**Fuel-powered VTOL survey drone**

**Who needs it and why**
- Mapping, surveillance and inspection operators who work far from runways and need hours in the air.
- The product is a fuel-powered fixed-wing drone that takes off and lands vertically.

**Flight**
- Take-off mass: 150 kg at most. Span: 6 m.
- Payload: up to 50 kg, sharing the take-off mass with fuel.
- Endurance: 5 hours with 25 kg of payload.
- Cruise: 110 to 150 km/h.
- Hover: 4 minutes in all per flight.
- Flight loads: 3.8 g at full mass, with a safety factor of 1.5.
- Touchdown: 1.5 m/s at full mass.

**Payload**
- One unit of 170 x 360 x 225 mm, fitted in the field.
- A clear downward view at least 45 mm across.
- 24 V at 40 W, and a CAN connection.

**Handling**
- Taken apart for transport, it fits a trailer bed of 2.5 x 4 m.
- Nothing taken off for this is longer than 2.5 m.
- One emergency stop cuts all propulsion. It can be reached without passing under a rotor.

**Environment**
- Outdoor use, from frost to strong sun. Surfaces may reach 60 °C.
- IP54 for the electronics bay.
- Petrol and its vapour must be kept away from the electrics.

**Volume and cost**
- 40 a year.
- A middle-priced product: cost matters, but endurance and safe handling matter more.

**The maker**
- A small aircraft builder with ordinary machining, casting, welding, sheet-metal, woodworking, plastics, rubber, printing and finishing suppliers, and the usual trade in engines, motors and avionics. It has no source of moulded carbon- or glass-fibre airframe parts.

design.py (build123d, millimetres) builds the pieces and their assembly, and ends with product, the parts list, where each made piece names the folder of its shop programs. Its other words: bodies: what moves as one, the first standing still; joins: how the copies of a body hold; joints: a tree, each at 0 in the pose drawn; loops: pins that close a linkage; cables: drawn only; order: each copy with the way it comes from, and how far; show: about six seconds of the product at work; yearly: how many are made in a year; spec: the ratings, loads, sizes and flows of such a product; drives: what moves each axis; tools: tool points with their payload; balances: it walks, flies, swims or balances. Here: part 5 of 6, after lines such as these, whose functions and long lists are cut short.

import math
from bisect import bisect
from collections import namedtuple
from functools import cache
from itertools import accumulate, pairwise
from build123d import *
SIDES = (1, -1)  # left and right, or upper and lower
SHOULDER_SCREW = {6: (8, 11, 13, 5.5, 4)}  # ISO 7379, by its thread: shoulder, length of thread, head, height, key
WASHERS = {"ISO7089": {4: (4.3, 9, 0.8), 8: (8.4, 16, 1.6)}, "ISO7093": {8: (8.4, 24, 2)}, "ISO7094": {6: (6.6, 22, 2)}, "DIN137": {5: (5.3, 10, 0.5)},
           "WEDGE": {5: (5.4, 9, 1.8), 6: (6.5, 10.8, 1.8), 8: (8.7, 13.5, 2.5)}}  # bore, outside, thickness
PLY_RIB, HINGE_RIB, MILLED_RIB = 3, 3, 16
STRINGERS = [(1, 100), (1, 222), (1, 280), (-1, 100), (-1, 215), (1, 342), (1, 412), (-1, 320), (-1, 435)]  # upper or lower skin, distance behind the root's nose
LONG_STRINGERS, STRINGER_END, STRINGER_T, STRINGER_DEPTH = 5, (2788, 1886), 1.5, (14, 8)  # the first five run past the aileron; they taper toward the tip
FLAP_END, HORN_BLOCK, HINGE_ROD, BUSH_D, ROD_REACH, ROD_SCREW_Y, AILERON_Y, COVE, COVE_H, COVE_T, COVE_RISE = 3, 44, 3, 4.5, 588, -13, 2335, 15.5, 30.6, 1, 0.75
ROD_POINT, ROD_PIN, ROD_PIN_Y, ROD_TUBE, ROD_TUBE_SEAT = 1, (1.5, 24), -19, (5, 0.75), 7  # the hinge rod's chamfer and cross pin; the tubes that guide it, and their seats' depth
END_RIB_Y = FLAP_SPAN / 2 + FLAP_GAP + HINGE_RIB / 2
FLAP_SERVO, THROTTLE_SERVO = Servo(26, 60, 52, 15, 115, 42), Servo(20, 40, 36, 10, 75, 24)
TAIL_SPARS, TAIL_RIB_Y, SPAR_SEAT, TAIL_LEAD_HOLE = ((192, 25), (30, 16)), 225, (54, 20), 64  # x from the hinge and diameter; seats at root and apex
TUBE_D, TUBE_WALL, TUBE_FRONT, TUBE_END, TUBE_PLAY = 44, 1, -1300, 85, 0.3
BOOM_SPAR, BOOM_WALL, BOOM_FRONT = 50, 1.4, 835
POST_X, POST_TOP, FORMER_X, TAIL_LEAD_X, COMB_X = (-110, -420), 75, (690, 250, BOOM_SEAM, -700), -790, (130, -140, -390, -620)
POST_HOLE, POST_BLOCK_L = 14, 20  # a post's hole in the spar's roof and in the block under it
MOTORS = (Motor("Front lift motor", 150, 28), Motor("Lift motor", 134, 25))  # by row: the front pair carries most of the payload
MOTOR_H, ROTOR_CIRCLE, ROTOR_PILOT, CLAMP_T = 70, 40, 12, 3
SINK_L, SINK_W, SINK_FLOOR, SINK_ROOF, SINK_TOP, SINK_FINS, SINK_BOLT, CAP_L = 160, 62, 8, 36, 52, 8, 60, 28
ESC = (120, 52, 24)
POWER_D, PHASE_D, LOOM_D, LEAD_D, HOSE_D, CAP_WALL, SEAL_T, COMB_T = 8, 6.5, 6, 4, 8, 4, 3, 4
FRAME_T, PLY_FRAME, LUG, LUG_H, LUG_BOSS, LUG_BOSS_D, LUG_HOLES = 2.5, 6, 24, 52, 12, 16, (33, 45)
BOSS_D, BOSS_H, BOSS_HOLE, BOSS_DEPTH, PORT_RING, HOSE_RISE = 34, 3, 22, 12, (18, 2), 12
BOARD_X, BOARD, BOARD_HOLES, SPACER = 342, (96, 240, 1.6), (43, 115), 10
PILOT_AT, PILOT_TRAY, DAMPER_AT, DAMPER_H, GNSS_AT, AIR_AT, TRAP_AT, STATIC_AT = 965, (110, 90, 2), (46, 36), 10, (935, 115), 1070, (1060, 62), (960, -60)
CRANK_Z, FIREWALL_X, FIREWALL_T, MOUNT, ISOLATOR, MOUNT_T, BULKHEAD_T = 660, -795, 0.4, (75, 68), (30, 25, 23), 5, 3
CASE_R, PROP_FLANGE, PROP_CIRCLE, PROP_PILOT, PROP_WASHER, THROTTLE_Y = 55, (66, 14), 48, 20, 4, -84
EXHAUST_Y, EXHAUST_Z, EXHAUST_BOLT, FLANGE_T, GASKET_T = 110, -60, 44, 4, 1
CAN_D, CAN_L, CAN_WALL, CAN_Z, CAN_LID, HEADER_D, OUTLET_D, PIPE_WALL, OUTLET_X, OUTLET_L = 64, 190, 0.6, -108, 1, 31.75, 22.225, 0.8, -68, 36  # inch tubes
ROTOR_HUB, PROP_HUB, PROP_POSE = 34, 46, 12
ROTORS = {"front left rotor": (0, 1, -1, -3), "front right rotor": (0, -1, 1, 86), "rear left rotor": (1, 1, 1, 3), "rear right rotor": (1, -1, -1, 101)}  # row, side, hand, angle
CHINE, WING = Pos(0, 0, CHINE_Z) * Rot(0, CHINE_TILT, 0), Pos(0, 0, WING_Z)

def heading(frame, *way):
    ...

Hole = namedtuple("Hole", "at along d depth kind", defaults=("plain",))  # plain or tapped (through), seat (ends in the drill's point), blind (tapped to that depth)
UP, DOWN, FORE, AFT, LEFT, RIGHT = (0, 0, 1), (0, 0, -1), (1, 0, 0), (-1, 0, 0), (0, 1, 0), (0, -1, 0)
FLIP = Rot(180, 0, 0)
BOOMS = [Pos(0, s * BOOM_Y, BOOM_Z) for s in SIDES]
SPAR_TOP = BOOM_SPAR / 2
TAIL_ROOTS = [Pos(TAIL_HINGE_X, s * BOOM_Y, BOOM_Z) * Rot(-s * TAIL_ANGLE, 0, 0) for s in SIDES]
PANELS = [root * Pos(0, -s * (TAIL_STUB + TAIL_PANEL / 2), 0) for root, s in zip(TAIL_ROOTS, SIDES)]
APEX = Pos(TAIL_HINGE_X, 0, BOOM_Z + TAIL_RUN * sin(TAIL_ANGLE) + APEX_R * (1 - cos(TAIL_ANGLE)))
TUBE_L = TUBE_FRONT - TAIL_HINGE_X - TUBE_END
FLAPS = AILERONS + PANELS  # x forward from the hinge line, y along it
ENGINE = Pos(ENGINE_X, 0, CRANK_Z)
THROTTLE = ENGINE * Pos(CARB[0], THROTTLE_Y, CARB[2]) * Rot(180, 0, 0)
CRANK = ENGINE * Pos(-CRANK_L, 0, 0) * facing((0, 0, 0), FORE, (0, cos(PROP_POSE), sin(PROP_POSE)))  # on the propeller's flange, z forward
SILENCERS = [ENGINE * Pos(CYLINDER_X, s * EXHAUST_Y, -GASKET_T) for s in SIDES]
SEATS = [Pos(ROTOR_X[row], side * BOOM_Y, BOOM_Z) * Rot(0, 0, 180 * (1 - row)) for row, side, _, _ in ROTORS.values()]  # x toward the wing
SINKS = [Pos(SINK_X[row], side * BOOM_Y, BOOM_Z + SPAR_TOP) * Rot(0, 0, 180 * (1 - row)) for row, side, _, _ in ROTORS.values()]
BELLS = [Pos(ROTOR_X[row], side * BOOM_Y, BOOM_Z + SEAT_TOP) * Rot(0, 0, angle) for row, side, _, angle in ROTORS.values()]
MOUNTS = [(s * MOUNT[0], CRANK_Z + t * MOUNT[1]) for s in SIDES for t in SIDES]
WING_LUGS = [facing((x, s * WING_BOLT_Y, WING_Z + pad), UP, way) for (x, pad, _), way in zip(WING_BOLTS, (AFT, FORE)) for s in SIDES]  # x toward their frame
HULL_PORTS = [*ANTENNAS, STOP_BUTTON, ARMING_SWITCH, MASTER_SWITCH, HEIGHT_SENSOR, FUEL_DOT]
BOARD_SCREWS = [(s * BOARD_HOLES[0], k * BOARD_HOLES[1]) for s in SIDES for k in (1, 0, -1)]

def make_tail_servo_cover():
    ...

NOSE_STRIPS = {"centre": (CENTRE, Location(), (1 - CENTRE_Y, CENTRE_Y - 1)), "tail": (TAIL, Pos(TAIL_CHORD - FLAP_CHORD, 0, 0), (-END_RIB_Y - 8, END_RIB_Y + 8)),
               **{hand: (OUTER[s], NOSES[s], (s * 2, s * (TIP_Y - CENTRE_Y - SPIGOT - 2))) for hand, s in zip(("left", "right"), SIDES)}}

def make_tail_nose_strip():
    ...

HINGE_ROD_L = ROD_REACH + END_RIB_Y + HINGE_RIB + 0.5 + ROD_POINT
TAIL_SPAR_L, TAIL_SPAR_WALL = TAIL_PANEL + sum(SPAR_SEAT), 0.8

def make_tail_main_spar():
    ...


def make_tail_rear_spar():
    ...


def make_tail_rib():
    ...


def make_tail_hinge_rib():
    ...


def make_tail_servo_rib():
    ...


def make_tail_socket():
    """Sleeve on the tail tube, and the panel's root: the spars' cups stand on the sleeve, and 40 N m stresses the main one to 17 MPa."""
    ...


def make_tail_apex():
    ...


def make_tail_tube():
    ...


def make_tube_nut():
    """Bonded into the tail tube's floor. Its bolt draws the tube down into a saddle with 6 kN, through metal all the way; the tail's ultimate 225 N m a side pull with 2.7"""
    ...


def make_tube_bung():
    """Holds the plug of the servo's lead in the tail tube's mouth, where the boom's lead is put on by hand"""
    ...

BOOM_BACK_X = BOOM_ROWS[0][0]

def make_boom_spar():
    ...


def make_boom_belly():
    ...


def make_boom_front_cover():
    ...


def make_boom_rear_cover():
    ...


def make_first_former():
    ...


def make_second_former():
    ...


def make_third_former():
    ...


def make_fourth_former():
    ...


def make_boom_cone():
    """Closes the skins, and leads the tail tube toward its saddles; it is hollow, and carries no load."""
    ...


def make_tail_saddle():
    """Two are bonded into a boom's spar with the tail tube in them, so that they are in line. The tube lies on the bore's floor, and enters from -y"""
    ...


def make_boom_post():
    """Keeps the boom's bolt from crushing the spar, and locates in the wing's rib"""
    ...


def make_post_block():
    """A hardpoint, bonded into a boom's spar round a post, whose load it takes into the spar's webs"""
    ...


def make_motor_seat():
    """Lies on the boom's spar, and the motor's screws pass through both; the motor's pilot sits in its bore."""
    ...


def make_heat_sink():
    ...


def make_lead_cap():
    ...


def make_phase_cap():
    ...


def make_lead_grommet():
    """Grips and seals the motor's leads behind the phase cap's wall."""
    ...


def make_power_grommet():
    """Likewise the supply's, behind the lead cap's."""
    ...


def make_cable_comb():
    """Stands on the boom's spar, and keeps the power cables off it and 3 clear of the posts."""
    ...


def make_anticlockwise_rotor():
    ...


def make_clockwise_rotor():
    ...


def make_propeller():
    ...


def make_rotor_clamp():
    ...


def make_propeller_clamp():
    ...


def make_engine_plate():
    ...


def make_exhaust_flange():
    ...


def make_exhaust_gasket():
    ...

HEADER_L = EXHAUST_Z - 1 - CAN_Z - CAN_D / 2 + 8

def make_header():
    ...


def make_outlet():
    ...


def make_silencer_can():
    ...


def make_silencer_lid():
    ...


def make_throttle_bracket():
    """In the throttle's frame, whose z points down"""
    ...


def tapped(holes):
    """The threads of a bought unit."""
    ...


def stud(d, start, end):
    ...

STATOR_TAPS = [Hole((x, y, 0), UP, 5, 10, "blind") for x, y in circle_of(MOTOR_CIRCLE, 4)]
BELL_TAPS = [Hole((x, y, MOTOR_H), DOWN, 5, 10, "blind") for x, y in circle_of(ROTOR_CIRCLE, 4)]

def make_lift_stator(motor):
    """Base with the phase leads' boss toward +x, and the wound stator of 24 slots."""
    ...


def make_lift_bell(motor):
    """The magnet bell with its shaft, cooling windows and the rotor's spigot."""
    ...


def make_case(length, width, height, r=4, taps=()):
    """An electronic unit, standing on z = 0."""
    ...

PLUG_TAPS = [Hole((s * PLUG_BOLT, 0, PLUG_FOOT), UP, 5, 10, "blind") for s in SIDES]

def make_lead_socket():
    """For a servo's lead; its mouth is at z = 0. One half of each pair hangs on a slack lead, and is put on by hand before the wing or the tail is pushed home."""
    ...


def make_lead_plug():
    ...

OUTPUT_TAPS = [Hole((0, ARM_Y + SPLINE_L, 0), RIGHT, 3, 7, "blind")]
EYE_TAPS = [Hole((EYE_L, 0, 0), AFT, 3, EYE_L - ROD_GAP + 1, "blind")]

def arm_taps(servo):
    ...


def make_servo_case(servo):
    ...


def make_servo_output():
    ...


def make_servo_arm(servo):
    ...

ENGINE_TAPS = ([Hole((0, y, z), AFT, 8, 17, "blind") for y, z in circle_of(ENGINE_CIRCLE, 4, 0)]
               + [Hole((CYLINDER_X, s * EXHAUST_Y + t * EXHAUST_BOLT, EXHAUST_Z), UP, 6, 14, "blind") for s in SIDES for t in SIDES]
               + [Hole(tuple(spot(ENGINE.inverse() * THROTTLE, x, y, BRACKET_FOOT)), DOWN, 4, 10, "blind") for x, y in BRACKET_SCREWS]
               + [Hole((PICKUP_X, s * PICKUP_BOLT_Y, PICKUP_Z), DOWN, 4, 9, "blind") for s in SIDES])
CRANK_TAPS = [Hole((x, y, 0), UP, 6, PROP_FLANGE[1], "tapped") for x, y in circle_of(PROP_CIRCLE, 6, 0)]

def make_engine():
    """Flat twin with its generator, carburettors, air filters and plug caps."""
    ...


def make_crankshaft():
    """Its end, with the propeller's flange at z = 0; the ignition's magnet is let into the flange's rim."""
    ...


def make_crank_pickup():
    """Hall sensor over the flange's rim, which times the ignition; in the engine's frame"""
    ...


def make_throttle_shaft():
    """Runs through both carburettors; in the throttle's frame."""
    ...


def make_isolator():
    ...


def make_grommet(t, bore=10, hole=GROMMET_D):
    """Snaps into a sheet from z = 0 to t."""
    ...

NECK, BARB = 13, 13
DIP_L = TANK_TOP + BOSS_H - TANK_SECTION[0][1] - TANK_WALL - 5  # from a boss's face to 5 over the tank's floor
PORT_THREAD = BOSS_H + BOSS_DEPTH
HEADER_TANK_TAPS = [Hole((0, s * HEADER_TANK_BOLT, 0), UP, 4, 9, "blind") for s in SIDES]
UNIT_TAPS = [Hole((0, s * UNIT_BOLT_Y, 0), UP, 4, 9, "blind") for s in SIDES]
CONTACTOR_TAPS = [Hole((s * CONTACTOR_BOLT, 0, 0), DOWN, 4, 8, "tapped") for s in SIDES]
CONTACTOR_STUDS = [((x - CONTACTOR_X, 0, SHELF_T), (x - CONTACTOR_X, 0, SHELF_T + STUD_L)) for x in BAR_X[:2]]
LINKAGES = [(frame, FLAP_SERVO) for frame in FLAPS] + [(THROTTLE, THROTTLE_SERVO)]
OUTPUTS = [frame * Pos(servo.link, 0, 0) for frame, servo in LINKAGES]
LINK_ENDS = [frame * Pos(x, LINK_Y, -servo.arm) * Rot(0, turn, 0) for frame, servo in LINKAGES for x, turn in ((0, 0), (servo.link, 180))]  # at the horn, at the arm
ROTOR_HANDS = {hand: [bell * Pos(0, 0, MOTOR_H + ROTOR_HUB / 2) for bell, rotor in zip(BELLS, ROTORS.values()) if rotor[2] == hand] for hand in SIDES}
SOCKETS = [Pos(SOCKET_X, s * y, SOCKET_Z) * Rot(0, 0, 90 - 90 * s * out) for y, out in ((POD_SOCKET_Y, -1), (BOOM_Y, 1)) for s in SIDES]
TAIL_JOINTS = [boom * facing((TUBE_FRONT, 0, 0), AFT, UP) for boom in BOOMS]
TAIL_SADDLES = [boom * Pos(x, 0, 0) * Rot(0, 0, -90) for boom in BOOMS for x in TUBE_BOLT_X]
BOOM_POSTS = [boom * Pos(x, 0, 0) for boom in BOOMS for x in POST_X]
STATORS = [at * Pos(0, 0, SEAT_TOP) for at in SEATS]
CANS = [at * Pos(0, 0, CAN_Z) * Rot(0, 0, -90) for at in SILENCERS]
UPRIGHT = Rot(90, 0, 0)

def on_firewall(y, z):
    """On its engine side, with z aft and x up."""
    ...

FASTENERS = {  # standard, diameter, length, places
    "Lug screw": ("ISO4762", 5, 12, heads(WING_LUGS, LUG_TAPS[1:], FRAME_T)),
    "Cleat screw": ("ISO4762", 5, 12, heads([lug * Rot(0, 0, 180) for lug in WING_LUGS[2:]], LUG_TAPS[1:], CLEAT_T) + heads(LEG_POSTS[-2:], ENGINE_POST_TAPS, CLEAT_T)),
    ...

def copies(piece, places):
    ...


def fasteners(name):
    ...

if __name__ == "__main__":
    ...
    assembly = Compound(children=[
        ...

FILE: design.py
        *copies(make_tail_servo_cover(), PANELS),  # Tail servo cover
        *copies(make_tail_nose_strip(), [at * NOSE_STRIPS["tail"][1] for at in PANELS]),  # Tail nose strip
        *copies(make_tail_main_spar(), [at * Pos(TAIL_SPARS[0][0], s * (SPAR_SEAT[0] - SPAR_SEAT[1]) / 2, 0) for at, s in zip(PANELS, SIDES)]),  # Tail main spar
        *copies(make_tail_rear_spar(), [at * Pos(TAIL_SPARS[1][0], s * (SPAR_SEAT[0] - SPAR_SEAT[1]) / 2, 0) for at, s in zip(PANELS, SIDES)]),  # Tail rear spar
        *copies(make_tail_servo_rib(), PANELS),  # Tail servo rib
        *copies(make_tail_rib(), [at * Pos(0, s * TAIL_RIB_Y, 0) for at in PANELS for s in SIDES]),  # Tail rib
        *copies(make_tail_hinge_rib(), [at * Pos(0, s * END_RIB_Y, 0) for at in PANELS for s in SIDES]),  # Tail hinge rib
        *copies(make_tail_socket(), [TAIL_ROOTS[0] * FLIP, TAIL_ROOTS[1]]),  # Tail socket
        APEX * make_tail_apex(),  # Tail apex-1
        *copies(make_tail_tube(), [boom * Pos(TUBE_FRONT - TUBE_L / 2, 0, 0) * Rot(0, 0, -90) for boom in BOOMS]),  # Tail tube
        *copies(make_tube_nut(), TAIL_SADDLES),  # Tube nut
        *copies(make_tube_bung(), [at * Pos(0, 0, 2) for at in TAIL_JOINTS]),  # Tube bung
        *copies(make_lead_plug(), TAIL_JOINTS),  # Tail lead plug
        *copies(make_lead_socket(), TAIL_JOINTS),  # Tail lead socket

        *copies(make_boom_spar(), BOOMS),  # Boom spar
        *copies(make_boom_belly(), BOOMS),  # Boom belly
        *copies(make_boom_front_cover(), BOOMS),  # Boom front cover
        *copies(make_boom_rear_cover(), BOOMS),  # Boom rear cover
        *copies(make_first_former(), [boom * Pos(FORMER_X[0], 0, 0) for boom in BOOMS]),  # First former
        *copies(make_second_former(), [boom * Pos(FORMER_X[1], 0, 0) for boom in BOOMS]),  # Second former
        *copies(make_third_former(), [boom * Pos(FORMER_X[2], 0, 0) for boom in BOOMS]),  # Third former
        *copies(make_fourth_former(), [boom * Pos(FORMER_X[3], 0, 0) for boom in BOOMS]),  # Fourth former
        *copies(make_boom_cone(), [boom * Pos(BOOM_BACK_X, 0, 0) for boom in BOOMS]),  # Boom cone
        *copies(make_tail_saddle(), TAIL_SADDLES),  # Tail saddle
        *copies(make_boom_post(), BOOM_POSTS),  # Boom post
        *copies(make_post_block(), [at * Rot(0, 0, -90) for at in BOOM_POSTS]),  # Post block
        *copies(make_grommet(BOOM_WALL), [boom * Pos(TAIL_LEAD_X, 0, SPAR_TOP) * FLIP for boom in BOOMS]),  # Boom grommet
        *copies(make_cable_comb(), [boom * Pos(x, 0, SPAR_TOP) for boom in BOOMS for x in COMB_X]),  # Cable comb
        *copies(make_heat_sink(), SINKS),  # Heat sink
        *copies(make_lead_cap(), [at * Pos(SINK_L / 2, 0, 0) for at in SINKS]),  # Lead cap
        *copies(make_phase_cap(), [at * Rot(0, 0, 180) * Pos(SINK_L / 2, 0, 0) for at in SINKS]),  # Phase cap
        *copies(make_lead_grommet(), [at * Rot(0, 0, 180) * Pos(SINK_L / 2 + CAP_L - CAP_WALL, 0, 0) for at in SINKS]),  # Lead grommet
        *copies(make_power_grommet(), [at * Pos(SINK_L / 2 + CAP_L - CAP_WALL, 0, 0) for at in SINKS]),  # Power grommet
        *copies(make_case(*ESC), [at * Pos(0, 0, SINK_ROOF - 0.1) * FLIP for at in SINKS]),  # Motor controller
        *copies(make_motor_seat(), SEATS),  # Motor seat
        *copies(make_lift_stator(MOTORS[0]), STATORS[:2]),  # Front lift motor
        *copies(make_lift_bell(MOTORS[0]), BELLS[:2]),  # Front lift motor bell
        *copies(make_lift_stator(MOTORS[1]), STATORS[2:]),  # Lift motor
        *copies(make_lift_bell(MOTORS[1]), BELLS[2:]),  # Lift motor bell
        *copies(make_anticlockwise_rotor(), ROTOR_HANDS[1]),  # Anticlockwise rotor
        *copies(make_clockwise_rotor(), ROTOR_HANDS[-1]),  # Clockwise rotor
        *copies(make_rotor_clamp(), [at * Pos(0, 0, MOTOR_H + ROTOR_HUB) for at in BELLS]),  # Rotor clamp

        *copies(make_isolator(), [on_firewall(y, z) for y, z in MOUNTS]),  # Isolator
        ENGINE * make_engine_plate(),  # Engine plate-1
        ENGINE * make_engine(),  # Engine-1
        CRANK * make_crankshaft(),  # Crankshaft-1
        ENGINE * make_crank_pickup(),  # Crank pickup-1
        THROTTLE * make_throttle_shaft(),  # Throttle shaft-1
        THROTTLE * make_throttle_bracket(),  # Throttle bracket-1
        OUTPUTS[4] * make_servo_case(THROTTLE_SERVO),  # Throttle servo-1
        OUTPUTS[4] * make_servo_output(),  # Throttle servo output-1
        OUTPUTS[4] * make_servo_arm(THROTTLE_SERVO),  # Throttle servo arm-1
        *copies(make_exhaust_gasket(), [at * Pos(0, 0, EXHAUST_Z + GASKET_T) for at in SILENCERS]),  # Exhaust gasket
        *copies(make_exhaust_flange(), [at * Pos(0, 0, EXHAUST_Z) for at in SILENCERS]),  # Exhaust flange
        *copies(make_header(), [at * Pos(0, 0, EXHAUST_Z - 1 - HEADER_L / 2) * UPRIGHT for at in SILENCERS]),  # Header
        *copies(make_silencer_can(), CANS),  # Silencer can
        *copies(make_silencer_lid(), [at * Pos(0, s * (CAN_L / 2 - 2 * CAN_LID), 0) * UPRIGHT for at in CANS for s in SIDES]),  # Silencer lid
        *copies(make_outlet(), [at * Pos(0, OUTLET_X, 5 - (CAN_D + OUTLET_L) / 2) * UPRIGHT for at in CANS]),  # Outlet
        CRANK * Pos(0, 0, -PROP_HUB / 2) * make_propeller(),  # Propeller-1
        CRANK * Pos(0, 0, -PROP_HUB - PROP_WASHER) * make_propeller_clamp(),  # Propeller clamp-1

        *fasteners("Lug screw"),  # Lug screw
        *fasteners("Cleat screw"),  # Cleat screw
        *fasteners("Rivet nut"),  # Rivet nut
        *fasteners("Bulkhead washer"),  # Bulkhead washer
        *fasteners("Bulkhead nut"),  # Bulkhead nut
        *fasteners("Regulator screw"),  # Regulator screw
        *fasteners("Ignition screw"),  # Ignition screw
        *fasteners("Neck nut"),  # Neck nut
        *fasteners("Post washer"),  # Post washer
        *fasteners("Leg washer"),  # Leg washer
        *fasteners("Leg bolt"),  # Leg bolt
        *fasteners("Payload nut"),  # Payload nut
        *fasteners("Clinch nut"),  # Clinch nut
        *fasteners("Tank strap screw"),  # Tank strap screw
        *fasteners("Header tank screw"),  # Header tank screw

        *fasteners("Floor screw"),  # Floor screw
        *fasteners("Shelf screw"),  # Shelf screw
        *fasteners("Bar screw"),  # Bar screw
        *fasteners("Contactor screw"),  # Contactor screw
        *fasteners("Stud washer"),  # Stud washer
        *fasteners("Stud nut"),  # Stud nut
        *fasteners("Pad washer"),  # Pad washer
        *fasteners("Pad screw"),  # Pad screw
        *fasteners("Terminal washer"),  # Terminal washer
        *fasteners("Terminal screw"),  # Terminal screw
        *fasteners("Hood screw"),  # Hood screw
        *fasteners("Spacer screw"),  # Spacer screw
        *fasteners("Board screw"),  # Board screw
        *fasteners("Pack strap screw"),  # Pack strap screw
        *fasteners("Damper screw"),  # Damper screw
        *fasteners("Tray screw"),  # Tray screw
        *fasteners("Latch insert"),  # Latch insert
        *fasteners("Canopy screw"),  # Canopy screw
        *fasteners("Front wing washer"),  # Front wing washer
        *fasteners("Front wing bolt"),  # Front wing bolt
        *fasteners("Rear wing washer"),  # Rear wing washer
        *fasteners("Rear wing bolt"),  # Rear wing bolt
        *fasteners("Wing lock washer"),  # Wing lock washer
        *fasteners("Wing lock"),  # Wing lock
        *fasteners("Lock rivet nut"),  # Lock rivet nut
        *fasteners("Socket screw"),  # Socket screw
        *fasteners("Socket washer"),  # Socket washer
        *fasteners("Socket nut"),  # Socket nut
        *fasteners("Plug screw"),  # Plug screw
        *fasteners("Plug bracket screw"),  # Plug bracket screw
        *fasteners("Cable strap screw"),  # Cable strap screw
        *fasteners("Hinge insert"),  # Hinge insert
        *fasteners("Hinge screw"),  # Hinge screw
        *fasteners("Boom washer"),  # Boom washer
        *fasteners("Boom bolt"),  # Boom bolt
        *fasteners("Sink bolt"),  # Sink bolt
        *fasteners("Motor screw"),  # Motor screw
        *fasteners("Rotor washer"),  # Rotor washer
        *fasteners("Rotor screw"),  # Rotor screw
        *fasteners("Tail washer"),  # Tail washer
        *fasteners("Tail bolt"),  # Tail bolt
        *fasteners("Servo screw"),  # Servo screw
        *fasteners("Arm screw"),  # Arm screw
        *fasteners("Link screw"),  # Link screw
        *fasteners("Flap rod"),  # Flap rod
        *fasteners("Throttle rod"),  # Throttle rod
        *fasteners("Rod nut"),  # Rod nut
        *fasteners("Engine screw"),  # Engine screw
        *fasteners("Exhaust washer"),  # Exhaust washer
        *fasteners("Exhaust screw"),  # Exhaust screw
        *fasteners("Bracket screw"),  # Bracket screw
        *fasteners("Pickup screw"),  # Pickup screw
        *fasteners("Engine nut"),  # Engine nut
        *fasteners("Propeller washer"),  # Propeller washer
        *fasteners("Propeller bolt"),  # Propeller bolt
    ])


# ---------------------------------------------------------------- product

def one(name, k=0):
    return f"{name}-{k + 1}"


def some(name, count, k=0):
    """The k-th set of so many copies."""
    return [one(name, k * count + i) for i in range(count)]


def every(name):
    return some(name, len(FASTENERS[name][3]))


def made(material, finish, *names):
    return {name: {"folder": name.lower().replace(" ", "_"), "material": material, "finish": finish} for name in names}


def bought(title, finish, grams, **more):
    return {"bought": title, "finish": finish, "grams": grams, **more}


def standard(kind, d, length, _):
    if kind == "WEDGE":
        return bought(f"pair of wedge-lock washers M{d}", "steel", {5: 0.5, 6: 0.7, 8: 1.5}[d])
    if kind in ("ISO7093", "ISO7094"):
        return bought(f"large washer {WASHERS[kind][d][0]} x {WASHERS[kind][d][1]} x {WASHERS[kind][d][2]}", "zinc steel", 6)
    if kind == "ISO7379":
        return bought(f"shoulder screw {SHOULDER_SCREW[d][0]} x {length}, M{d}", "blackened steel", 15, threads=[stud(d, (0, 0, -length), (0, 0, -length - SHOULDER_SCREW[d][1]))])
    if kind == "TEE":
        return bought(f"pronged tee nut M{d}", "zinc steel", 3, threads=tapped([Hole((0, 0, 1.2), DOWN, d, length + 1.2)]))
    if kind == "RIVNUT":
        return bought(f"knurled blind rivet nut M{d}, flush head", "zinc steel", {4: 1, 6: 4}[d], threads=tapped([Hole((0, 0, 0), DOWN, d, length)]))
    return {"bought": f"{kind} M{d}" + (f"x{length}" if length else "x1" if kind == "ISO4035" else "")}


ORDINALS = ("First", "Second", "Third", "Fourth", "Fifth")
OUTER_RIBS, FORMERS = [f"{k} rib" for k in ORDINALS], [f"{k} former" for k in ORDINALS[:4]]
HANDS = ("Left", "Right")
OUTER_SKINS = [[f"{hand} {panel} {face} skin" for panel in ("inner", "outer") for face in ("lower", "upper")] for hand in HANDS]
SEAM_STRAPS = [[f"{hand} {face} strap" for face in ("lower", "upper")] for hand in HANDS]
LATCH_NAMES = ["Rear left latch", "Rear right latch", "Front left latch", "Front right latch"]
GREY, DARK, BLACK, ALLOY = "#74838f paint", "#3a3d40 paint", "#1d1e1f paint", "aluminium"
LIFT_MOTOR, PETROL_ENGINE = "brushless outrunner motor 134 x 70, 24S, 50 rpm/V, 9 kW continuous, 170 A peak", "two-stroke flat twin petrol motor 340 cc, 21 kW, with generator 500 W"
FRONT_LIFT_MOTOR = "brushless outrunner motor 150 x 70, 24S, 55 rpm/V, 14 kW continuous, 230 A peak"
BIG_SERVO, SMALL_SERVO, BALL_LINK = "sealed PWM servo 24 V, 8 N m, steel gears", "sealed PWM servo 24 V, 2 N m, steel gears", "ball link M3"
NECK_THREAD, PORT_STUD = [stud(12, (0, 0, 0), (0, 0, -NECK))], [stud(14, (0, 0, 0), (0, 0, -PORT_THREAD))]
MOUNT_NAMES = ["Lug cleat", "Upper strut", "Middle strut", "Upper cleat", "Lower cleat", "Lower strut", "Keel cleat"]

PIECES = {
    **made("ASA", GREY, "Front hull", "Rear hull", "Canopy", "Centre upper skin", "Centre lower skin", *OUTER_SKINS[0], *OUTER_SKINS[1], "Flap shell", "Tail upper skin", "Tail lower skin",
           "Boom belly", "Boom front cover", "Boom rear cover", "Sill", "Left servo cover", "Right servo cover", "Tail servo cover"),
    **made("ASA", "#74838f plastic", "Middle stringer", "Side stringer", "Long stringer", "Short stringer", "Middle spar web", "Side spar web", "Outer spar web", "Cove web",
           *[f"{place} nose strip" for place in ("Centre", *HANDS, "Tail")], *SEAM_STRAPS[0], *SEAM_STRAPS[1], "Hull joiner", "Rod tube"),
    **made("PA12", GREY, "Wing fairing", "Rear deck", "Left tip", "Right tip", "Flap end", "Horn block", "Tail socket", "Tail apex", "Boom cone", "Payload hatch", "Probe blister"),
    **made("PA12", "#c9c4c0 paint", "Lead cap", "Phase cap"),
    **made("PA12", "white plastic", *LATCH_NAMES, "Busbar hood", "Minus hood", "Main spar nose", "Rear spar nose"),
    **made("plywood", "plywood", "Coaming", "Nose frame", "Pack frame", "Payload floor", "Floor batten", "Centre rib", "Socket rib", *OUTER_RIBS, "Inner hinge rib", "Outer hinge rib", "Tail rib", "Tail hinge rib",
           "Tube bung", *FORMERS),
    **made("aluminium 6061-T6", ALLOY, "Leg frame", "Front frame", "Rear frame", "Engine bulkhead", "Upper longeron", "Frame lug", "Leg post", "Engine post", "Pack tray", "Autopilot tray",
           "Centre main spar", "Centre rear spar", "Root rib", "Boom rib", "Aileron servo rib", "Tail servo rib",
           "Tail main spar", "Tail rear spar", "Boom post", "Heat sink", "Engine plate", "Horn", "Tail saddle"),
    **made("aluminium 6061-T6", "tin", "Busbar", "Fuse pad"),
    **made("aluminium 6061-T6", BLACK, "Motor seat", "Rotor clamp", "Propeller clamp", "Air probe"),
    **made("aluminium 7075-T6", ALLOY, "Outer main spar", "Outer rear spar", "Boom spar", "Lower longeron", "Tube nut"),
    **made("structural steel S355", BLACK, *MOUNT_NAMES),
    **made("aluminium 7075-T6", DARK, "Leg", "Tail tube"),
    **made("aluminium 5052-H32", ALLOY, "Tank strap", "Pack strap", "Throttle bracket", "Vapour wall", "Plug bracket", "Cable strap"),
    **made("stainless steel 304", "stainless steel", "Firewall", "Hinge rod", "Exhaust flange", "Header", "Silencer can", "Silencer lid", "Outlet"),
    **made("copper", "copper", "Exhaust gasket"),
    **made("mahogany", BLACK, "Anticlockwise rotor", "Clockwise rotor", "Propeller"),
    **made("HDPE", "white plastic", "Tank"),
    **made("rubber NBR", "black rubber", "Foot", "Leg cushion", "Tank pad", "Pack pad", "Tank cradle", "Tank chock", "Lead grommet", "Power grommet", "Cable comb",
           "Cable grip", "Lower bung", "Upper bung"),
    **made("foam", "black rubber", "Canopy seal", "Frame seal", "Pack spacer"),  # closed-cell nitrile foam, which bears petrol
    **made("phenolic laminate", "#7a4a28 plastic", "Power shelf", "Main guide", "Rear guide", "Post block"),
    **made("FR4", "#1c6b3a plastic", "Distribution board"),
    **{name: standard(*size) for name, size in FASTENERS.items()},
    **{name: bought(f"nylon cap screw M{d}x{length}", "white plastic", 0.3, material="PA6", threads=[stud(d, (0, 0, 0), (0, 0, -length))])  # these go into live bars
       for name in ("Bar screw", "Hood screw") for _, d, length, _ in [FASTENERS[name]]},
    "Front lift motor": bought(FRONT_LIFT_MOTOR, BLACK, 1750, threads=tapped(STATOR_TAPS)),
    "Front lift motor bell": bought(FRONT_LIFT_MOTOR, BLACK, 950, threads=tapped(BELL_TAPS)),
    "Lift motor": bought(LIFT_MOTOR, BLACK, 1350, threads=tapped(STATOR_TAPS)),
    "Lift motor bell": bought(LIFT_MOTOR, BLACK, 750, threads=tapped(BELL_TAPS)),
    "Motor controller": bought("potted motor controller 24S 200 A, 230 A a phase, self-powered, isolated CAN and PWM inputs, with terminator and blade parking", "black plastic", 320),
    "Engine": bought(PETROL_ENGINE, "#8d8c88 paint", 10400, threads=tapped(ENGINE_TAPS)),
    "Crankshaft": bought(PETROL_ENGINE, "steel", 1000, threads=tapped(CRANK_TAPS)),
    "Crank pickup": bought("Hall pickup for the ignition, 5 V, with its lead", "black plastic", 14),
    "Throttle shaft": bought(PETROL_ENGINE, "steel", 45, threads=tapped(arm_taps(THROTTLE_SERVO))),
    "Isolator": bought("rubber mount 30 x 25, two studs M8 x 23", "black rubber", 46, threads=[stud(8, (0, 0, 0), (0, 0, -ISOLATOR[2])), stud(8, (0, 0, ISOLATOR[1]), (0, 0, sum(ISOLATOR[1:])))]),
    "Ignition unit": bought("sealed twin capacitor ignition 12 V 1 A, with an input for a Hall pickup", ALLOY, 170, threads=tapped(UNIT_TAPS)),
    "Regulator": bought("sealed generator regulator 24 V 20 A, with a pulse output for the speed", ALLOY, 380, threads=tapped(UNIT_TAPS)),
    "Flap servo": bought(BIG_SERVO, "black plastic", 160),
    "Flap servo output": bought(BIG_SERVO, "steel", 5, threads=tapped(OUTPUT_TAPS)),
    "Throttle servo": bought(SMALL_SERVO, "black plastic", 65),
    "Throttle servo output": bought(SMALL_SERVO, "steel", 5, threads=tapped(OUTPUT_TAPS)),
    "Flap servo arm": bought(f"servo arm 25T, {FLAP_SERVO.arm} long", ALLOY, 5, threads=tapped(arm_taps(FLAP_SERVO))),
    "Throttle servo arm": bought(f"servo arm 25T, {THROTTLE_SERVO.arm} long", ALLOY, 4, threads=tapped(arm_taps(THROTTLE_SERVO))),
    "Link ball": bought(BALL_LINK, "steel", 1),
    "Link eye": bought(BALL_LINK, "black plastic", 2, threads=tapped(EYE_TAPS)),
    "Lift pack": bought("lithium pack 24S 8.5 Ah, with protection and thermistor", "#23272b plastic", 4500),
    "Pack plug": bought("anti-spark plug, 2 poles, 200 A", "#d9b310 plastic", 45),
    "Fuse": bought("bolt-down fuse 200 A 125 V", "#d8d4c8 plastic", 18),
    "Precharge resistor": bought("bolt-down resistor 100 ohm 20 W, with thermal cut-out", "#d8d4c8 plastic", 18),
    "Cable lug": bought("crimp lug 16 mm2 M5, 90 degrees, sleeved", "tin", 9),
    "Precharge relay": bought("relay 120 V DC 2 A, coil 24 V 0.5 W, with leads", "black plastic", 20),
    "Contactor": bought("sealed contactor 500 A continuous, studs M8, coil 24 V 2 W", "black plastic", 430, threads=tapped(CONTACTOR_TAPS) + [stud(8, *ends) for ends in CONTACTOR_STUDS]),
    "Buffer battery": bought("lithium-ion battery 6S 5 Ah, with protection, thermistor and charger", "#2456a4 plastic", 520),
    "Master switch": bought("sealed latching push switch, flush, 24 V 25 A", "black plastic", 18, threads=NECK_THREAD),
    "Arming switch": bought("sealed key switch, flush, 24 V 3 A", "black plastic", 14, threads=NECK_THREAD),
    "Payload socket": bought("keyed socket, 4 poles 5 A", "black plastic", 15),
    "Radio": bought("data radio 24 V 10 W", ALLOY, 160),
    "Antenna": bought("blade antenna", "#1d1e1f plastic", 70, threads=NECK_THREAD),
    "Autopilot": bought("autopilot 5 V 5 W, two ORed supply inputs, two inertial units, barometer, compass, two CAN ports, 14 PWM outputs", "#b5442c plastic", 110),
    "Satellite receiver": bought("satellite receiver with antenna, 5 V", "black plastic", 55),
    "Airspeed sensor": bought("air data sensor for differential and static pressure, 5 V", "black plastic", 12),
    "Static port": bought("flush static port, hose 3", ALLOY, 1),
    "Water trap": bought("water trap with a push-in coupling, hose 4", "clear", 8),
    "Height sensor": bought("laser height sensor, 5 V, serial", "black plastic", 35, threads=NECK_THREAD),
    "Stop button": bought("latching stop button, two poles normally closed, 24 V 3 A", "#3a3d40 plastic", 22, threads=NECK_THREAD),
    "Spacer": bought("spacer M3 x 10", "brass", 2, threads=tapped([Hole((0, 0, 0), UP, 3, SPACER)])),
    "Damper": bought("rubber damper 8 x 10, M3", "black rubber", 2, threads=tapped([Hole((0, 0, 0), UP, 3, DAMPER_H)])),
    "Wing socket": bought("sealed keyed socket with ears, 4 poles 200 A and 10 poles 5 A", "black plastic", 115),
    "Wing plug": bought("sealed keyed blind-mate plug, 1.5 of float, 4 poles 200 A and 10 poles 5 A", "black plastic", 105, threads=tapped(PLUG_TAPS)),
    "Hinge pin": bought(f"stainless spring pin {ROD_PIN[0]} x {ROD_PIN[1]}", "stainless steel", 0.2),
    "Hinge bush": bought(f"polymer plain bush {HINGE_ROD} x {BUSH_D} x {HINGE_RIB}", "black plastic", 0.1, material="acetal (POM)"),
    **{f"{place} {half}": bought(f"sealed keyed latching {half}, 4 poles 5 A", "black plastic", 6) for place in ("Aileron", "Tail lead") for half in ("socket", "plug")},
    "Frame grommet": bought(f"grommet 14 for sheet of {FRAME_T}", "black rubber", 1, material="rubber NBR"),
    "Boom grommet": bought("grommet 14 for sheet of 1.4", "black rubber", 1, material="rubber NBR"),
    "Hose grommet": bought(f"grommet 14, bore 8, for sheet of {FRAME_T}", "black rubber", 1, material="rubber NBR"),
    "Overflow grommet": bought(f"grommet 18, bore 12, for sheet of {FRAME_T}", "black rubber", 1, material="rubber NBR"),
    "Firewall grommet": bought(f"grommet 14, bore 4, for sheet of {FIREWALL_T}", "black rubber", 1, material="rubber FKM"),
    "Tank boss": bought("spin-weld tank boss M14", "white plastic", 5, material="HDPE", threads=tapped([Hole((0, 0, 0), DOWN, 14, PORT_THREAD)])),
    "Port ring": {"bought": f"ORING {PORT_RING[0]}x{PORT_RING[1]}", "material": "rubber FKM"},
    "Tank fitting": bought("swivel elbow M14 with limp pickup hose and brass clunk, hose 5", ALLOY, 48, threads=PORT_STUD),
    "Relief valve": bought("pressure relief valve 20 mbar, M14, with swivel elbow, hose 8", ALLOY, 22, threads=PORT_STUD),
    "Header tank": bought("header tank 0.6 l with felt clunk and two M4 inserts, hose 5", "white plastic", 95, material="HDPE", threads=tapped(HEADER_TANK_TAPS)),
    "Overflow": bought("vent nipple, hose 8", ALLOY, 5),
    "Vent valve": bought("float vent valve M14 with swivel elbow, hose 5", ALLOY, 20, threads=PORT_STUD),
    "Fuel sender": bought("capacitive fuel level sender M14, 5 V", ALLOY, 45, threads=PORT_STUD),
    "Fuel dot": bought("self-sealing filling coupling, hose 5", ALLOY, 12, threads=NECK_THREAD),
    "Fuel vent": bought("vent nipple, hose 5", ALLOY, 3),
    "Fuel valve": bought("solenoid fuel cock with filter, 12 V 4 W, hose 5", ALLOY, 90, threads=NECK_THREAD),
}

# What moves
SURFACES = ("left aileron", "right aileron", "left ruddervator", "right ruddervator", "throttle")
THROWS = (20, 20, 25, 25, 37.5)
SERVO_NAMES = [(one("Flap servo", k), one("Flap servo output", k), one("Flap servo arm", k), one("Flap rod", k)) for k in range(4)]
SERVO_NAMES += [("Throttle servo-1", "Throttle servo output-1", "Throttle servo arm-1", "Throttle rod-1")]
ROTOR_NAMES = [one("Anticlockwise rotor" if rotor[2] > 0 else "Clockwise rotor", rotor[0]) for rotor in ROTORS.values()]
MOTOR_NAMES = [[one(MOTORS[row].name + half, k % 2) for half in ("", " bell")] for k, (row, *_) in enumerate(ROTORS.values())]
BODIES, JOINTS, LOOPS, DRIVES = {"airframe": ["Rear hull-1"]}, [], [], []


def hinge(name, on, frame, way, **more):
    JOINTS.append({"name": name, "type": "hinge", "on": on, "moves": name, "at": list(frame.position), "axis": list(heading(frame, *way)), **more})


# Each lift motor turns its rotor directly; its controller is set to that motor's peak current
LIFT_RATINGS = ({"rated": 35, "peak": 40, "speed": 24000}, {"rated": 24, "peak": 32, "speed": 23400})  # by row
for k, (name, rotor) in enumerate(ROTORS.items()):
    BODIES[name] = [MOTOR_NAMES[k][1], ROTOR_NAMES[k], one("Rotor clamp", k), *some("Rotor washer", 4, k), *some("Rotor screw", 4, k)]
    hinge(name, "airframe", BELLS[k], (0, 0, rotor[2]))
    DRIVES.append({"joint": name, "by": MOTOR_NAMES[k], **LIFT_RATINGS[rotor[0]]})

# The engine is started on the ground, by the propeller, and idles while the aircraft hovers
BODIES["propeller"] = ["Crankshaft-1", "Propeller-1", "Propeller clamp-1", *every("Propeller washer"), *every("Propeller bolt")]
hinge("propeller", "airframe", CRANK, UP)
DRIVES.append({"joint": "propeller", "by": ["Engine-1", "Crankshaft-1"], "rated": 33, "peak": 37, "speed": 33600})

for k, (name, throw) in enumerate(zip(SURFACES, THROWS)):  # each link is a parallelogram
    case, output, arm, link = SERVO_NAMES[k]
    surface = [*some("Flap shell", 4, k), *some("Flap end", 2, k), *some("Rod tube", 2, k),
               *[one(name, k) for name in ("Horn block", "Horn", "Hinge rod", "Hinge pin", "Hinge insert", "Hinge screw")]] if k < 4 else ["Throttle shaft-1"]
    BODIES[name] = [*surface, one("Link ball", 2 * k), one("Link screw", 2 * k)]
    BODIES[f"{name} arm"] = [output, arm, one("Arm screw", k), one("Link ball", 2 * k + 1), one("Link screw", 2 * k + 1)]
    BODIES[f"{name} link"] = [link, *some("Link eye", 2, k), *some("Rod nut", 2, k)]
    hinge(name, "airframe", LINKAGES[k][0], LEFT, range=[-throw, throw])
    hinge(f"{name} arm", "airframe", OUTPUTS[k], LEFT)
    hinge(f"{name} link", f"{name} arm", LINK_ENDS[2 * k + 1], LEFT)
    LOOPS.append({"between": [f"{name} link", name], "at": list(LINK_ENDS[2 * k].position), "axis": list(heading(LINK_ENDS[2 * k], *LEFT))})
    DRIVES.append({"joint": name, "by": [case, output], **({"rated": 5, "peak": 8, "speed": 300} if k < 4 else {"rated": 1, "peak": 2, "speed": 300})})


# What is bonded, pressed or welded
def joined(how, first, *others):
    return [[a, b, how] for a in ([first] if isinstance(first, str) else first) for b in others]


def paired(how, first, second):
    return [[a, b, how] for a, b in zip(first, second)]


def outer_stringers(k):
    return some("Long stringer", LONG_STRINGERS, k) + some("Short stringer", len(STRINGERS) - LONG_STRINGERS, k)


def tail_hinge_ribs(k):
    """From the apex to the root."""
    ends = some("Tail hinge rib", 2, k)[::-SIDES[k]]
    return [ends[0], one("Tail servo rib", k), ends[1]]


CENTRE_SKINS, CENTRE_SPARS = ["Centre lower skin-1", "Centre upper skin-1"], ["Centre main spar-1", "Centre rear spar-1"]
JOINS = [
    *joined("glue", "Front hull-1", "Hull joiner-1", "Nose frame-1", "Pack frame-1", "Leg frame-1", "Coaming-1"),
    *joined("glue", "Front hull-1", *some("Antenna", 2), "Height sensor-1", *some("Static port", 2)),  # held by their nuts, and bedded in sealant so that they cannot turn
    *joined("glue", "Rear hull-1", "Hull joiner-1", "Front frame-1", "Rear frame-1", "Firewall-1", "Engine bulkhead-1", "Tank cradle-1", "Coaming-1", "Fuel vent-1", "Overflow-1"),
    *joined("glue", "Firewall-1", "Engine bulkhead-1"), *joined("glue", "Front frame-1", "Vapour wall-1", "Frame seal-1", "Coaming-1"),
    *paired("glue", some("Lower bung", 2) + some("Upper bung", 2), some("Lower longeron", 2) + some("Upper longeron", 2)),
    *joined("glue", "Front frame-1", *some("Tank chock", 2)), *joined("glue", "Rear frame-1", *some("Tank chock", 2, 1)), *joined("snap", "Firewall-1", "Firewall grommet-1"),
    *joined("snap", "Front frame-1", *some("Frame grommet", 2)), *joined("snap", "Rear frame-1", *some("Frame grommet", 2, 1), *some("Hose grommet", 2), "Overflow grommet-1"),
    *joined("glue", some("Lower longeron", 2), "Pack frame-1", "Leg frame-1", "Front frame-1", "Rear frame-1"),
    *paired("glue", some("Leg post", 6) + some("Engine post", 2), 4 * some("Lower longeron", 2)),
    *joined("glue", some("Upper longeron", 2), "Pack frame-1", "Leg frame-1", "Front frame-1"),
    *joined("glue", "Pack tray-1", "Pack frame-1", "Nose frame-1"),
    *joined("glue", "Coaming-1", "Canopy seal-1", *map(one, LATCH_NAMES)), *joined("glue", "Probe blister-1", "Air probe-1", "Canopy-1"), *joined("glue", "Payload floor-1", "Payload socket-1", *some("Floor batten", 2)),
    # these units sit on self-adhesive interlocking pads, and can be pulled off
    *joined("glue", "Coaming-1", *some("Satellite receiver", 2), "Airspeed sensor-1", "Water trap-1"), *joined("glue", "Autopilot-1", "Autopilot tray-1"),
    *joined("glue", "Power shelf-1", "Buffer battery-1", "Radio-1", "Precharge relay-1"),
    # the payload's hatch and the servos' covers are held by polyurethane tape round their edges
    *joined("glue", "Payload hatch-1", "Front hull-1"),
    *paired("glue", [f"{hand} servo cover-1" for hand in HANDS] + some("Tail servo cover", 2), [f"{hand} outer lower skin-1" for hand in HANDS] + some("Tail lower skin", 2)),
    # inserts are melted in, clinch nuts clinched, and rivet nuts upset behind the tube's wall
    *paired("press", every("Latch insert"), map(one, LATCH_NAMES)),
    *paired("press", every("Clinch nut"), [one("Tank strap", k // 2) for k in range(4)] + 4 * ["Pack tray-1"] + [one("Plug bracket", k // 4) for k in range(8)]),
    *paired("press", every("Rivet nut"), 2 * some("Lower longeron", 2) + 2 * some("Upper longeron", 2)), *joined("press", "Payload floor-1", *every("Payload nut")),
    *paired("press", every("Lock rivet nut"), some("Outer main spar", 2)), *paired("press", every("Hinge insert"), some("Horn block", 4)),
    # the small plugs are pushed in by hand, and latch; each wing plug is screwed to its bracket or boom, and kept in by the wing's or the boom's bolts
    *paired("press", some("Aileron plug", 2) + some("Tail lead plug", 2), some("Aileron socket", 2) + some("Tail lead socket", 2)),
    *paired("press", some("Pack plug", 4), some("Lift pack", 4)), *paired("press", some("Wing plug", 4), some("Wing socket", 4)),
    *paired("glue", some("Pack pad", 2), some("Pack strap", 2)), *paired("glue", some("Pack spacer", 9), [*some("Lift pack", 4), "Lift pack-1", *2 * ["Nose frame-1"], *2 * ["Pack frame-1"]]),
    *joined("weld", "Tank-1", *some("Tank boss", 4)),  # spin-welded
    *paired("glue", some("Tank pad", 2), some("Lower longeron", 2)), *paired("glue", some("Foot", 4), [one("Leg", k // 2) for k in range(4)]),
    *joined("glue", [*some("Centre rib", 7), *some("Socket rib", 4), *some("Root rib", 2), *some("Boom rib", 2)], *CENTRE_SPARS, *CENTRE_SKINS),
    *joined("glue", CENTRE_SKINS[1], CENTRE_SKINS[0], *some("Middle stringer", 5), "Middle spar web-1", *some("Side spar web", 2)),
    *joined("glue", CENTRE_SPARS[0], "Middle spar web-1", *some("Side spar web", 2), *some("Main guide", 4)), *joined("glue", CENTRE_SPARS[1], *some("Rear guide", 2)),
    *joined("glue", "Centre rib-7", *some("Middle stringer", 5)), *joined("glue", "Centre nose strip-1", *CENTRE_SKINS),
    *paired("glue", some("Aileron socket", 2), some("Centre rib", 2, 2)),
    *joined("glue", "Centre upper skin-1", "Wing fairing-1", "Rear deck-1"), *joined("glue", "Centre lower skin-1", *some("Sill", 2)),
]
for k, hand in enumerate(HANDS):
    for stringer, (way, _) in zip(some("Side stringer", len(STRINGERS), k), STRINGERS):
        JOINS += joined("glue", stringer, one("Centre rib", k), CENTRE_SKINS[way > 0])
    spars, skins = [one("Outer main spar", k), one("Outer rear spar", k)], list(map(one, OUTER_SKINS[k]))
    ribs, hinge_ribs = [one(name, k) for name in OUTER_RIBS], [one(name, k) for name in ("Inner hinge rib", "Aileron servo rib", "Outer hinge rib")]
    JOINS += [*joined("glue", ribs + hinge_ribs, *spars), *joined("glue", ribs[:2], *skins[:2]), *joined("glue", [*ribs[3:], *hinge_ribs, f"{hand} tip-1"], *skins[2:]),
              *joined("glue", *skins[:2]), *joined("glue", *skins[2:]), *paired("press", some("Hinge bush", 3, k), hinge_ribs), *joined("glue", some("Cove web", 2, k), hinge_ribs[1], *skins[2:]),
              *joined("glue", f"{hand} nose strip-1", *skins), *joined("glue", one("Outer spar web", k), spars[0], *skins[1::2]),
              *paired("glue", [one("Main spar nose", k), one("Rear spar nose", k)], spars)]
    for n, strap in enumerate(SEAM_STRAPS[k]):
        JOINS += joined("glue", one(strap), ribs[2], *skins[n::2])
    for stringer, (way, _) in zip(outer_stringers(k), STRINGERS):
        JOINS += joined("glue", stringer, ribs[1], *skins[way > 0::2])
    spars, skins = [one("Tail main spar", k), one("Tail rear spar", k)], [one("Tail lower skin", k), one("Tail upper skin", k)]
    JOINS += [*joined("glue", [one("Tail servo rib", k), *some("Tail rib", 2, k), *some("Tail hinge rib", 2, k), one("Tail socket", k), "Tail apex-1"], *spars, *skins), *joined("glue", *skins),
              *paired("press", some("Hinge bush", 3, k + 2), tail_hinge_ribs(k)), *joined("glue", some("Cove web", 2, k + 2), one("Tail servo rib", k), *skins),
              *joined("glue", one("Tail nose strip", k), *skins),
              *joined("glue", one("Tail tube", k), one("Tail socket", k), one("Tube bung", k), *some("Tube nut", 2, k)), *joined("glue", one("Tail lead plug", k), one("Tube bung", k))]
    formers, covers = [one(name, k) for name in FORMERS], [one("Boom front cover", k), one("Boom rear cover", k)]
    JOINS += [*joined("glue", one("Boom spar", k), *formers, one("Boom cone", k), *some("Tail saddle", 2, k), *some("Boom post", 2, k), *some("Cable comb", 4, k)),
              *joined("glue", one("Boom spar", k), *some("Post block", 2, k)), *paired("glue", some("Boom post", 2, k), some("Post block", 2, k)),
              *joined("glue", one("Boom belly", k), *formers, *covers), *joined("glue", covers[0], *formers[:3]), *joined("glue", covers[1], *formers[2:])]
    JOINS += joined("snap", one("Boom spar", k), one("Boom grommet", k))
    for strut, *cleats in (("Upper strut", "Lug cleat", "Upper cleat"), ("Middle strut", "Lug cleat", "Lower cleat"), ("Lower strut", "Keel cleat", "Lower cleat")):
        JOINS += joined("weld", one(strut, k), *[one(cleat, k) for cleat in cleats])
    JOINS += [*joined("weld", one("Header", k), one("Exhaust flange", k)), *joined("weld", one("Silencer can", k), one("Header", k), one("Outlet", k), *some("Silencer lid", 2, k))]
for k in range(4):
    shells = some("Flap shell", 4, k)
    JOINS += [*joined("glue", one("Horn block", k), *shells, one("Horn", k)), *paired("glue", shells[:2], shells[2:]), *paired("glue", shells, 2 * some("Flap end", 2, k)),
              *joined("glue", one("Horn block", k), *some("Rod tube", 2, k)), *paired("glue", some("Rod tube", 2, k), some("Flap end", 2, k)),
              *joined("press", one("Hinge pin", k), one("Hinge rod", k), one("Horn block", k)),
              *joined("glue", one("Heat sink", k), one("Motor controller", k), one("Lead cap", k), one("Phase cap", k)), *joined("glue", one("Phase cap", k), one("Lead grommet", k)),
              *joined("glue", one("Lead cap", k), one("Power grommet", k))]


# Order of assembly
def put(names, way=None, travel=30, frame=Location()):
    names = [names] if isinstance(names, str) else list(names)
    return {"put": names, **({"from": list(heading(frame, *way)), "travel": travel} if way else {})}


def group(name, steps, way, travel, frame=Location()):
    return [{"group": name, "steps": steps}, put(f"@{name}", way, travel, frame)]


def fasten(name, k=0, count=None, past=12):
    """Steps for the k-th set of these fasteners, each along its own axis."""
    _, _, length, places = FASTENERS[name]
    count, steps = count or len(places), {}
    for copy, at in zip(some(name, count, k), places[k * count:]):
        steps.setdefault(tuple(round(v, 5) for v in heading(at, *UP)), []).append(copy)
    return [put(names, way, length + past) for way, names in steps.items()]


def servo_steps(k):
    case, output, _, _ = SERVO_NAMES[k]
    return [put([case, output], LEFT, 70, OUTPUTS[k]), *fasten("Servo screw", k, 4)]


def arm_steps(k):
    return [put(SERVO_NAMES[k][2], LEFT, 10, OUTPUTS[k]), *fasten("Arm screw", k, 1)]


def link_steps(k):
    ends = [put(names, AFT, 15, LINK_ENDS[e]) for e in (2 * k, 2 * k + 1) for names in (one("Rod nut", e), [one("Link eye", e), one("Link ball", e)])]
    return [*group(f"{SURFACES[k]} link", [put(SERVO_NAMES[k][3]), *ends], LEFT, 12, OUTPUTS[k]), *fasten("Link screw", k, 2)]


def flap_steps(k):
    """Builds a flap, hinges it in its finished bay, links it to its servo, and closes the servo's hatch."""
    frame, shells = FLAPS[k], some("Flap shell", 4, k)
    steps = [put(one("Horn block", k)), put(one("Horn", k), DOWN, 20, frame), *fasten("Hinge insert", k, 1),
             *[put(tube, way, 15, frame) for tube, way in zip(some("Rod tube", 2, k), (LEFT, RIGHT))], put(shells[:2], UP, 20, frame), put(shells[2:], DOWN, 20, frame),
             *[put(end, way, 15, frame) for end, way in zip(some("Flap end", 2, k), (LEFT, RIGHT))]]
    cover = f"{HANDS[k]} servo cover-1" if k < 2 else one("Tail servo cover", k - 2)
    return [*group(SURFACES[k], steps, AFT, 60, frame), put(one("Hinge rod", k), (0, SIDES[k % 2], 0), HINGE_ROD_L, frame), put(one("Hinge pin", k), UP, 30, frame),
            *fasten("Hinge screw", k, 1), *link_steps(k), put(cover, (0, 1, -0.3), 40, frame)]


def bushed(k, n, rib, way, travel, frame=Location()):
    return group(f"bushed {rib.lower()}", [put(rib), put(one("Hinge bush", 3 * k + n), LEFT, 10, FLAPS[k])], way, travel, frame)


def stringer_steps(names, lines):
    return [put([name for name, line in zip(names, lines) if line[0] == way], (0, 0, way), 25) for way in SIDES]


def outer_wing(k):
    s, skins = SIDES[k], list(map(one, OUTER_SKINS[k]))
    out, inward = (0, s, 0), (0, -s, 0)
    steps = [put(one(OUTER_RIBS[0], k)), put([one("Outer main spar", k), one("Outer rear spar", k)], out, 400), put([one("Main spar nose", k), one("Rear spar nose", k)], inward, 20),
             *fasten("Lock rivet nut", k, 1), put(one(OUTER_RIBS[1], k), out, 1500)]
    for n, rib in enumerate(("Inner hinge rib", "Aileron servo rib", "Outer hinge rib")):
        steps += [put(one(OUTER_RIBS[n + 2], k), out, 1300), *bushed(k, n, one(rib, k), out, 1000)] + (servo_steps(k) + arm_steps(k) if n == 1 else [])
    steps += [*stringer_steps(outer_stringers(k), STRINGERS), put(one("Outer spar web", k), UP, 30), put(some("Cove web", 2, k), UP, 40), put(f"{HANDS[k]} nose strip-1", FORE, 20),
              *[put(one(strap), way, 20) for strap, way in zip(SEAM_STRAPS[k], (DOWN, UP))], *[put(skin, way, 70) for skin, way in zip(skins, (DOWN, UP, (0.08, 0, -1), UP))], put(f"{HANDS[k]} tip-1", out, 20), *flap_steps(k)]
    return [put(one("Aileron plug", k), out, 15), *group(f"{HANDS[k].lower()} wing", steps, out, 400)]


def tail_panel(k):
    frame, out, ribs = PANELS[k], (0, SIDES[k], 0), tail_hinge_ribs(k)
    steps = [put(ribs[1]), put(one("Hinge bush", 3 * k + 7), LEFT, 10, frame), *servo_steps(k + 2), *arm_steps(k + 2), put([one("Tail main spar", k), one("Tail rear spar", k)], LEFT, TAIL_SPAR_L, frame),
             *[put(rib, way, 330, frame) for rib, way in zip(some("Tail rib", 2, k), (LEFT, RIGHT))], *bushed(k + 2, 0, ribs[0], (0, -SIDES[k], 0), 100, frame), *bushed(k + 2, 2, ribs[2], out, 100, frame),
             put(some("Cove web", 2, k + 2), UP, 40, frame), put(one("Tail nose strip", k), FORE, 20, frame), put(one("Tail lower skin", k), DOWN, 70, frame), put(one("Tail upper skin", k), UP, 70, frame)]
    return [*group(f"{HANDS[k].lower()} tail panel", steps, out, 40, frame), put(one("Tail socket", k), out, 70, frame), *flap_steps(k + 2)]


def tail_tube(k):
    """The tubes are bolted into the booms first, and the tail is bonded onto them there, which sets their pitch and their bolt holes."""
    steps = [put(one("Tail tube", k)), put(some("Tube nut", 2, k), FORE, 120), *group(f"bung {k + 1}", [put(one("Tube bung", k)), put(one("Tail lead plug", k), AFT, 20)], FORE, 30),
             put(one("Tail lead socket", k), FORE, 15)]
    return group(f"tail tube {k + 1}", steps, AFT, 200)

def boom(k):
    steps = [put(one("Boom spar", k)), *[put(one(name, k), FORE, 1600) for name in FORMERS[::-1]], put(some("Tail saddle", 2, k), AFT, 120), put(one("Boom cone", k), AFT, 20),
             put(some("Post block", 2, k), FORE, BOOM_FRONT - POST_X[1] + POST_BLOCK_L),
             put(some("Boom post", 2, k), UP, 60), put(one("Wing plug", k + 2), UP), put(some("Plug screw", 2, k), DOWN, 2 * BOOM_SPAR), put([one("Boom grommet", k), *some("Cable comb", 4, k)], UP, 10),
             put(one("Boom front cover", k), UP, 90), put(one("Boom rear cover", k), UP, 90), put(one("Boom belly", k), DOWN, 60)]
    for j in (k, k + 2):
        controller = [put(one("Heat sink", j)), put(one("Motor controller", j), FORE, 150, SINKS[j]),
                      *group(f"lead cap {j + 1}", [put(one("Lead cap", j)), put(one("Power grommet", j), AFT, 35, SINKS[j])], FORE, 10, SINKS[j]),
                      *group(f"phase cap {j + 1}", [put(one("Phase cap", j)), put(one("Lead grommet", j), FORE, 35, SINKS[j])], AFT, 10, SINKS[j])]
        steps += [*group(f"controller {j + 1}", controller, UP, 40), put(some("Sink bolt", 2, j), DOWN, 2 * BOOM_SPAR), put(one("Motor seat", j), UP),
                  put(MOTOR_NAMES[j], UP, 10), put(some("Motor screw", 4, j), DOWN, 2 * BOOM_SPAR)]
    return [*group(f"{HANDS[k].lower()} boom", steps, DOWN, 40), *fasten("Boom washer", k, 2), *fasten("Boom bolt", k, 2)]


def socket_rib(k):
    out = (0, SIDES[k % 2], 0)
    steps = [put(one("Socket rib", k)), put(one("Wing socket", k), RIGHT, 20, SOCKETS[k]), *fasten("Socket screw", k, 2), *fasten("Socket washer", k, 2), *fasten("Socket nut", k, 2)]
    return group(f"socket rib {k + 1}", steps, out, 1000)


def silencer(k):
    steps = [put(one("Silencer can", k)), put(one("Silencer lid", 2 * k), FORE, 10), put(one("Silencer lid", 2 * k + 1), AFT, 10), put(one("Outlet", k), DOWN, 10), put(one("Header", k), UP, 10),
             put(one("Exhaust flange", k), UP, 10)]
    return [put(one("Exhaust gasket", k), DOWN, 10), *group(f"{HANDS[k].lower()} silencer", steps, DOWN, 20)]


def engine_mount(k):
    steps = [put(one(MOUNT_NAMES[0], k)), *[put(one(name, k), AFT if n < 4 else FORE, 10) for n, name in enumerate(MOUNT_NAMES[1:])]]
    return group(f"{HANDS[k].lower()} engine mount", steps, AFT, 20)


def leg(k):
    cushions = some("Leg cushion", 16)[4 * k:]
    return [*fasten("Post washer", k, 4), put(cushions[:4], DOWN, 10), *group(f"leg {k + 1}", [put(one("Leg", k)), put(some("Foot", 2, k), DOWN, 25)], DOWN, 10),
            put(cushions[8:12], DOWN, 10), *fasten("Leg washer", k, 4), *fasten("Leg bolt", k, 4)]


def pod_plug(k):
    """The cables lie in their grip before the bracket goes onto the frame."""
    steps = [put(one("Plug bracket", k)), *fasten("Clinch nut", k + 2, 4), put(one("Wing plug", k), UP, 10), *fasten("Plug screw", k + 2, 2),
             put(one("Cable grip", k), UP, 10), put(one("Cable strap", k), UP), *fasten("Cable strap screw", k, 2)]
    return [*group(f"pod plug {k + 1}", steps, FORE, 10), *fasten("Plug bracket screw", k, 2)]


FRAME_STEPS = [
    put("Leg frame-1"), put([*some("Lower longeron", 2), *some("Upper longeron", 2)], FORE, 900), put(some("Leg post", 2), FORE, 400), put(some("Leg post", 2, 1), AFT, 900),
    *group("front frame", [put("Front frame-1"), put("Vapour wall-1", FORE, 10)], AFT, 550), put(some("Leg post", 2, 2), AFT, 100),
    *group("rear frame", [put("Rear frame-1"), put("Header tank-1", AFT, 10), *fasten("Header tank screw")], AFT, 80), put(some("Engine post", 2), AFT, 20),
    put([*some("Lower bung", 2), *some("Upper bung", 2)], AFT, 10),
    put("Pack frame-1", FORE, 20), *group("pack tray", [put("Pack tray-1"), *fasten("Clinch nut", 1, 4)], FORE, 10), put("Nose frame-1", FORE, 10),
    put(some("Pack spacer", 9)[5:7], AFT, 10), put(some("Pack spacer", 9)[7:], FORE, 10),
    *[put(one("Frame lug", k), AFT, 60, at) for k, at in enumerate(WING_LUGS)], *fasten("Lug screw"), *fasten("Rivet nut"), *pod_plug(0), *pod_plug(1),
    put([*some("Frame grommet", 4), *some("Hose grommet", 2), "Overflow grommet-1"], AFT, 6), put(some("Tank chock", 2), AFT), put(some("Tank chock", 2, 1), FORE),
    *engine_mount(0), *engine_mount(1), *fasten("Cleat screw"), put("Engine bulkhead-1", AFT, 10), put("Firewall-1", AFT, 10), put("Firewall grommet-1", AFT, 10),
    put(some("Isolator", 4), AFT), *fasten("Bulkhead washer"), *fasten("Bulkhead nut"), put(["Ignition unit-1", "Regulator-1", "Fuel valve-1"], AFT, 40),
    *fasten("Regulator screw"), *fasten("Ignition screw"), *fasten("Neck nut", len(HULL_PORTS), 1, NECK + BARB)]
TANK_STEPS = [put("Tank-1"), put(some("Tank boss", 4), UP, 20), put(some("Port ring", 4), UP, 10), put(["Tank fitting-1", "Relief valve-1", "Vent valve-1", "Fuel sender-1"], UP, DIP_L + 10)]
SHELF_STEPS = [
    put("Power shelf-1"), put("Contactor-1", DOWN), *fasten("Contactor screw"),
    put([*some("Busbar", 3), *some("Fuse pad", 9), *some("Spacer", len(BOARD_SCREWS)), "Buffer battery-1", "Radio-1", "Precharge relay-1"], UP), *fasten("Bar screw"), *fasten("Spacer screw"),
    *fasten("Stud washer"), *fasten("Stud nut"), put([*some("Fuse", 8), "Precharge resistor-1"], UP), put(some("Cable lug", 16), UP),
    *fasten("Pad washer"), *fasten("Pad screw"), *fasten("Terminal washer"), *fasten("Terminal screw")]
COAMING_STEPS = [
    put("Coaming-1"), put("Canopy seal-1", UP, 10, CHINE), put([*map(one, LATCH_NAMES), *some("Damper", 4), *some("Satellite receiver", 2), "Airspeed sensor-1", "Water trap-1"], UP, 20, CHINE),
    *fasten("Latch insert"), *fasten("Damper screw"), put("Autopilot tray-1", UP, 10, CHINE), *fasten("Tray screw"), put("Autopilot-1", UP, 10, CHINE)]
CENTRE_STEPS = [put("Centre rib-7"), put(CENTRE_SPARS, LEFT, 1300)]
for k, out in enumerate((LEFT, RIGHT)):
    CENTRE_STEPS += [*socket_rib(k), *[put(one(name, n + k), out, 950) for name, n in (("Root rib", 0), ("Centre rib", 0), ("Centre rib", 2), ("Boom rib", 0))], *socket_rib(k + 2),
                     *group(f"end rib {k + 1}", [put(one("Centre rib", k + 4)), put(one("Aileron socket", k), (0, -SIDES[k], 0), 10)], out, 30),
                     put(one("Main guide", k), out, 320), put([one("Main guide", k + 2), one("Rear guide", k)], out, 30), *stringer_steps(some("Side stringer", len(STRINGERS), k), STRINGERS)]
CENTRE_STEPS += [put([*some("Middle stringer", 5), "Middle spar web-1", *some("Side spar web", 2)], UP, 25), put("Centre nose strip-1", FORE, 20),
                 put(CENTRE_SKINS[0], DOWN, 40), put(CENTRE_SKINS[1], UP, 70), put("Wing fairing-1", FORE, 300), put(some("Sill", 2), DOWN, 10, CHINE), put("Rear deck-1", AFT, 150)]
ENGINE_STEPS = [
    put(["Engine-1", "Crankshaft-1", "Throttle shaft-1"]), put("Engine plate-1", FORE, 10), *fasten("Engine screw"), *silencer(0), *silencer(1), *fasten("Exhaust washer"), *fasten("Exhaust screw"),
    *group("throttle servo", [put("Throttle bracket-1"), *servo_steps(4), *arm_steps(4)], UP, 80), *fasten("Bracket screw"), *link_steps(4),
    put("Crank pickup-1", UP, 20), *fasten("Pickup screw")]
FITTING_NAMES = [*some("Antenna", 2), "Stop button-1", "Arming switch-1", "Master switch-1", "Height sensor-1", "Fuel dot-1", "Fuel vent-1", "Overflow-1", *some("Static port", 2)]
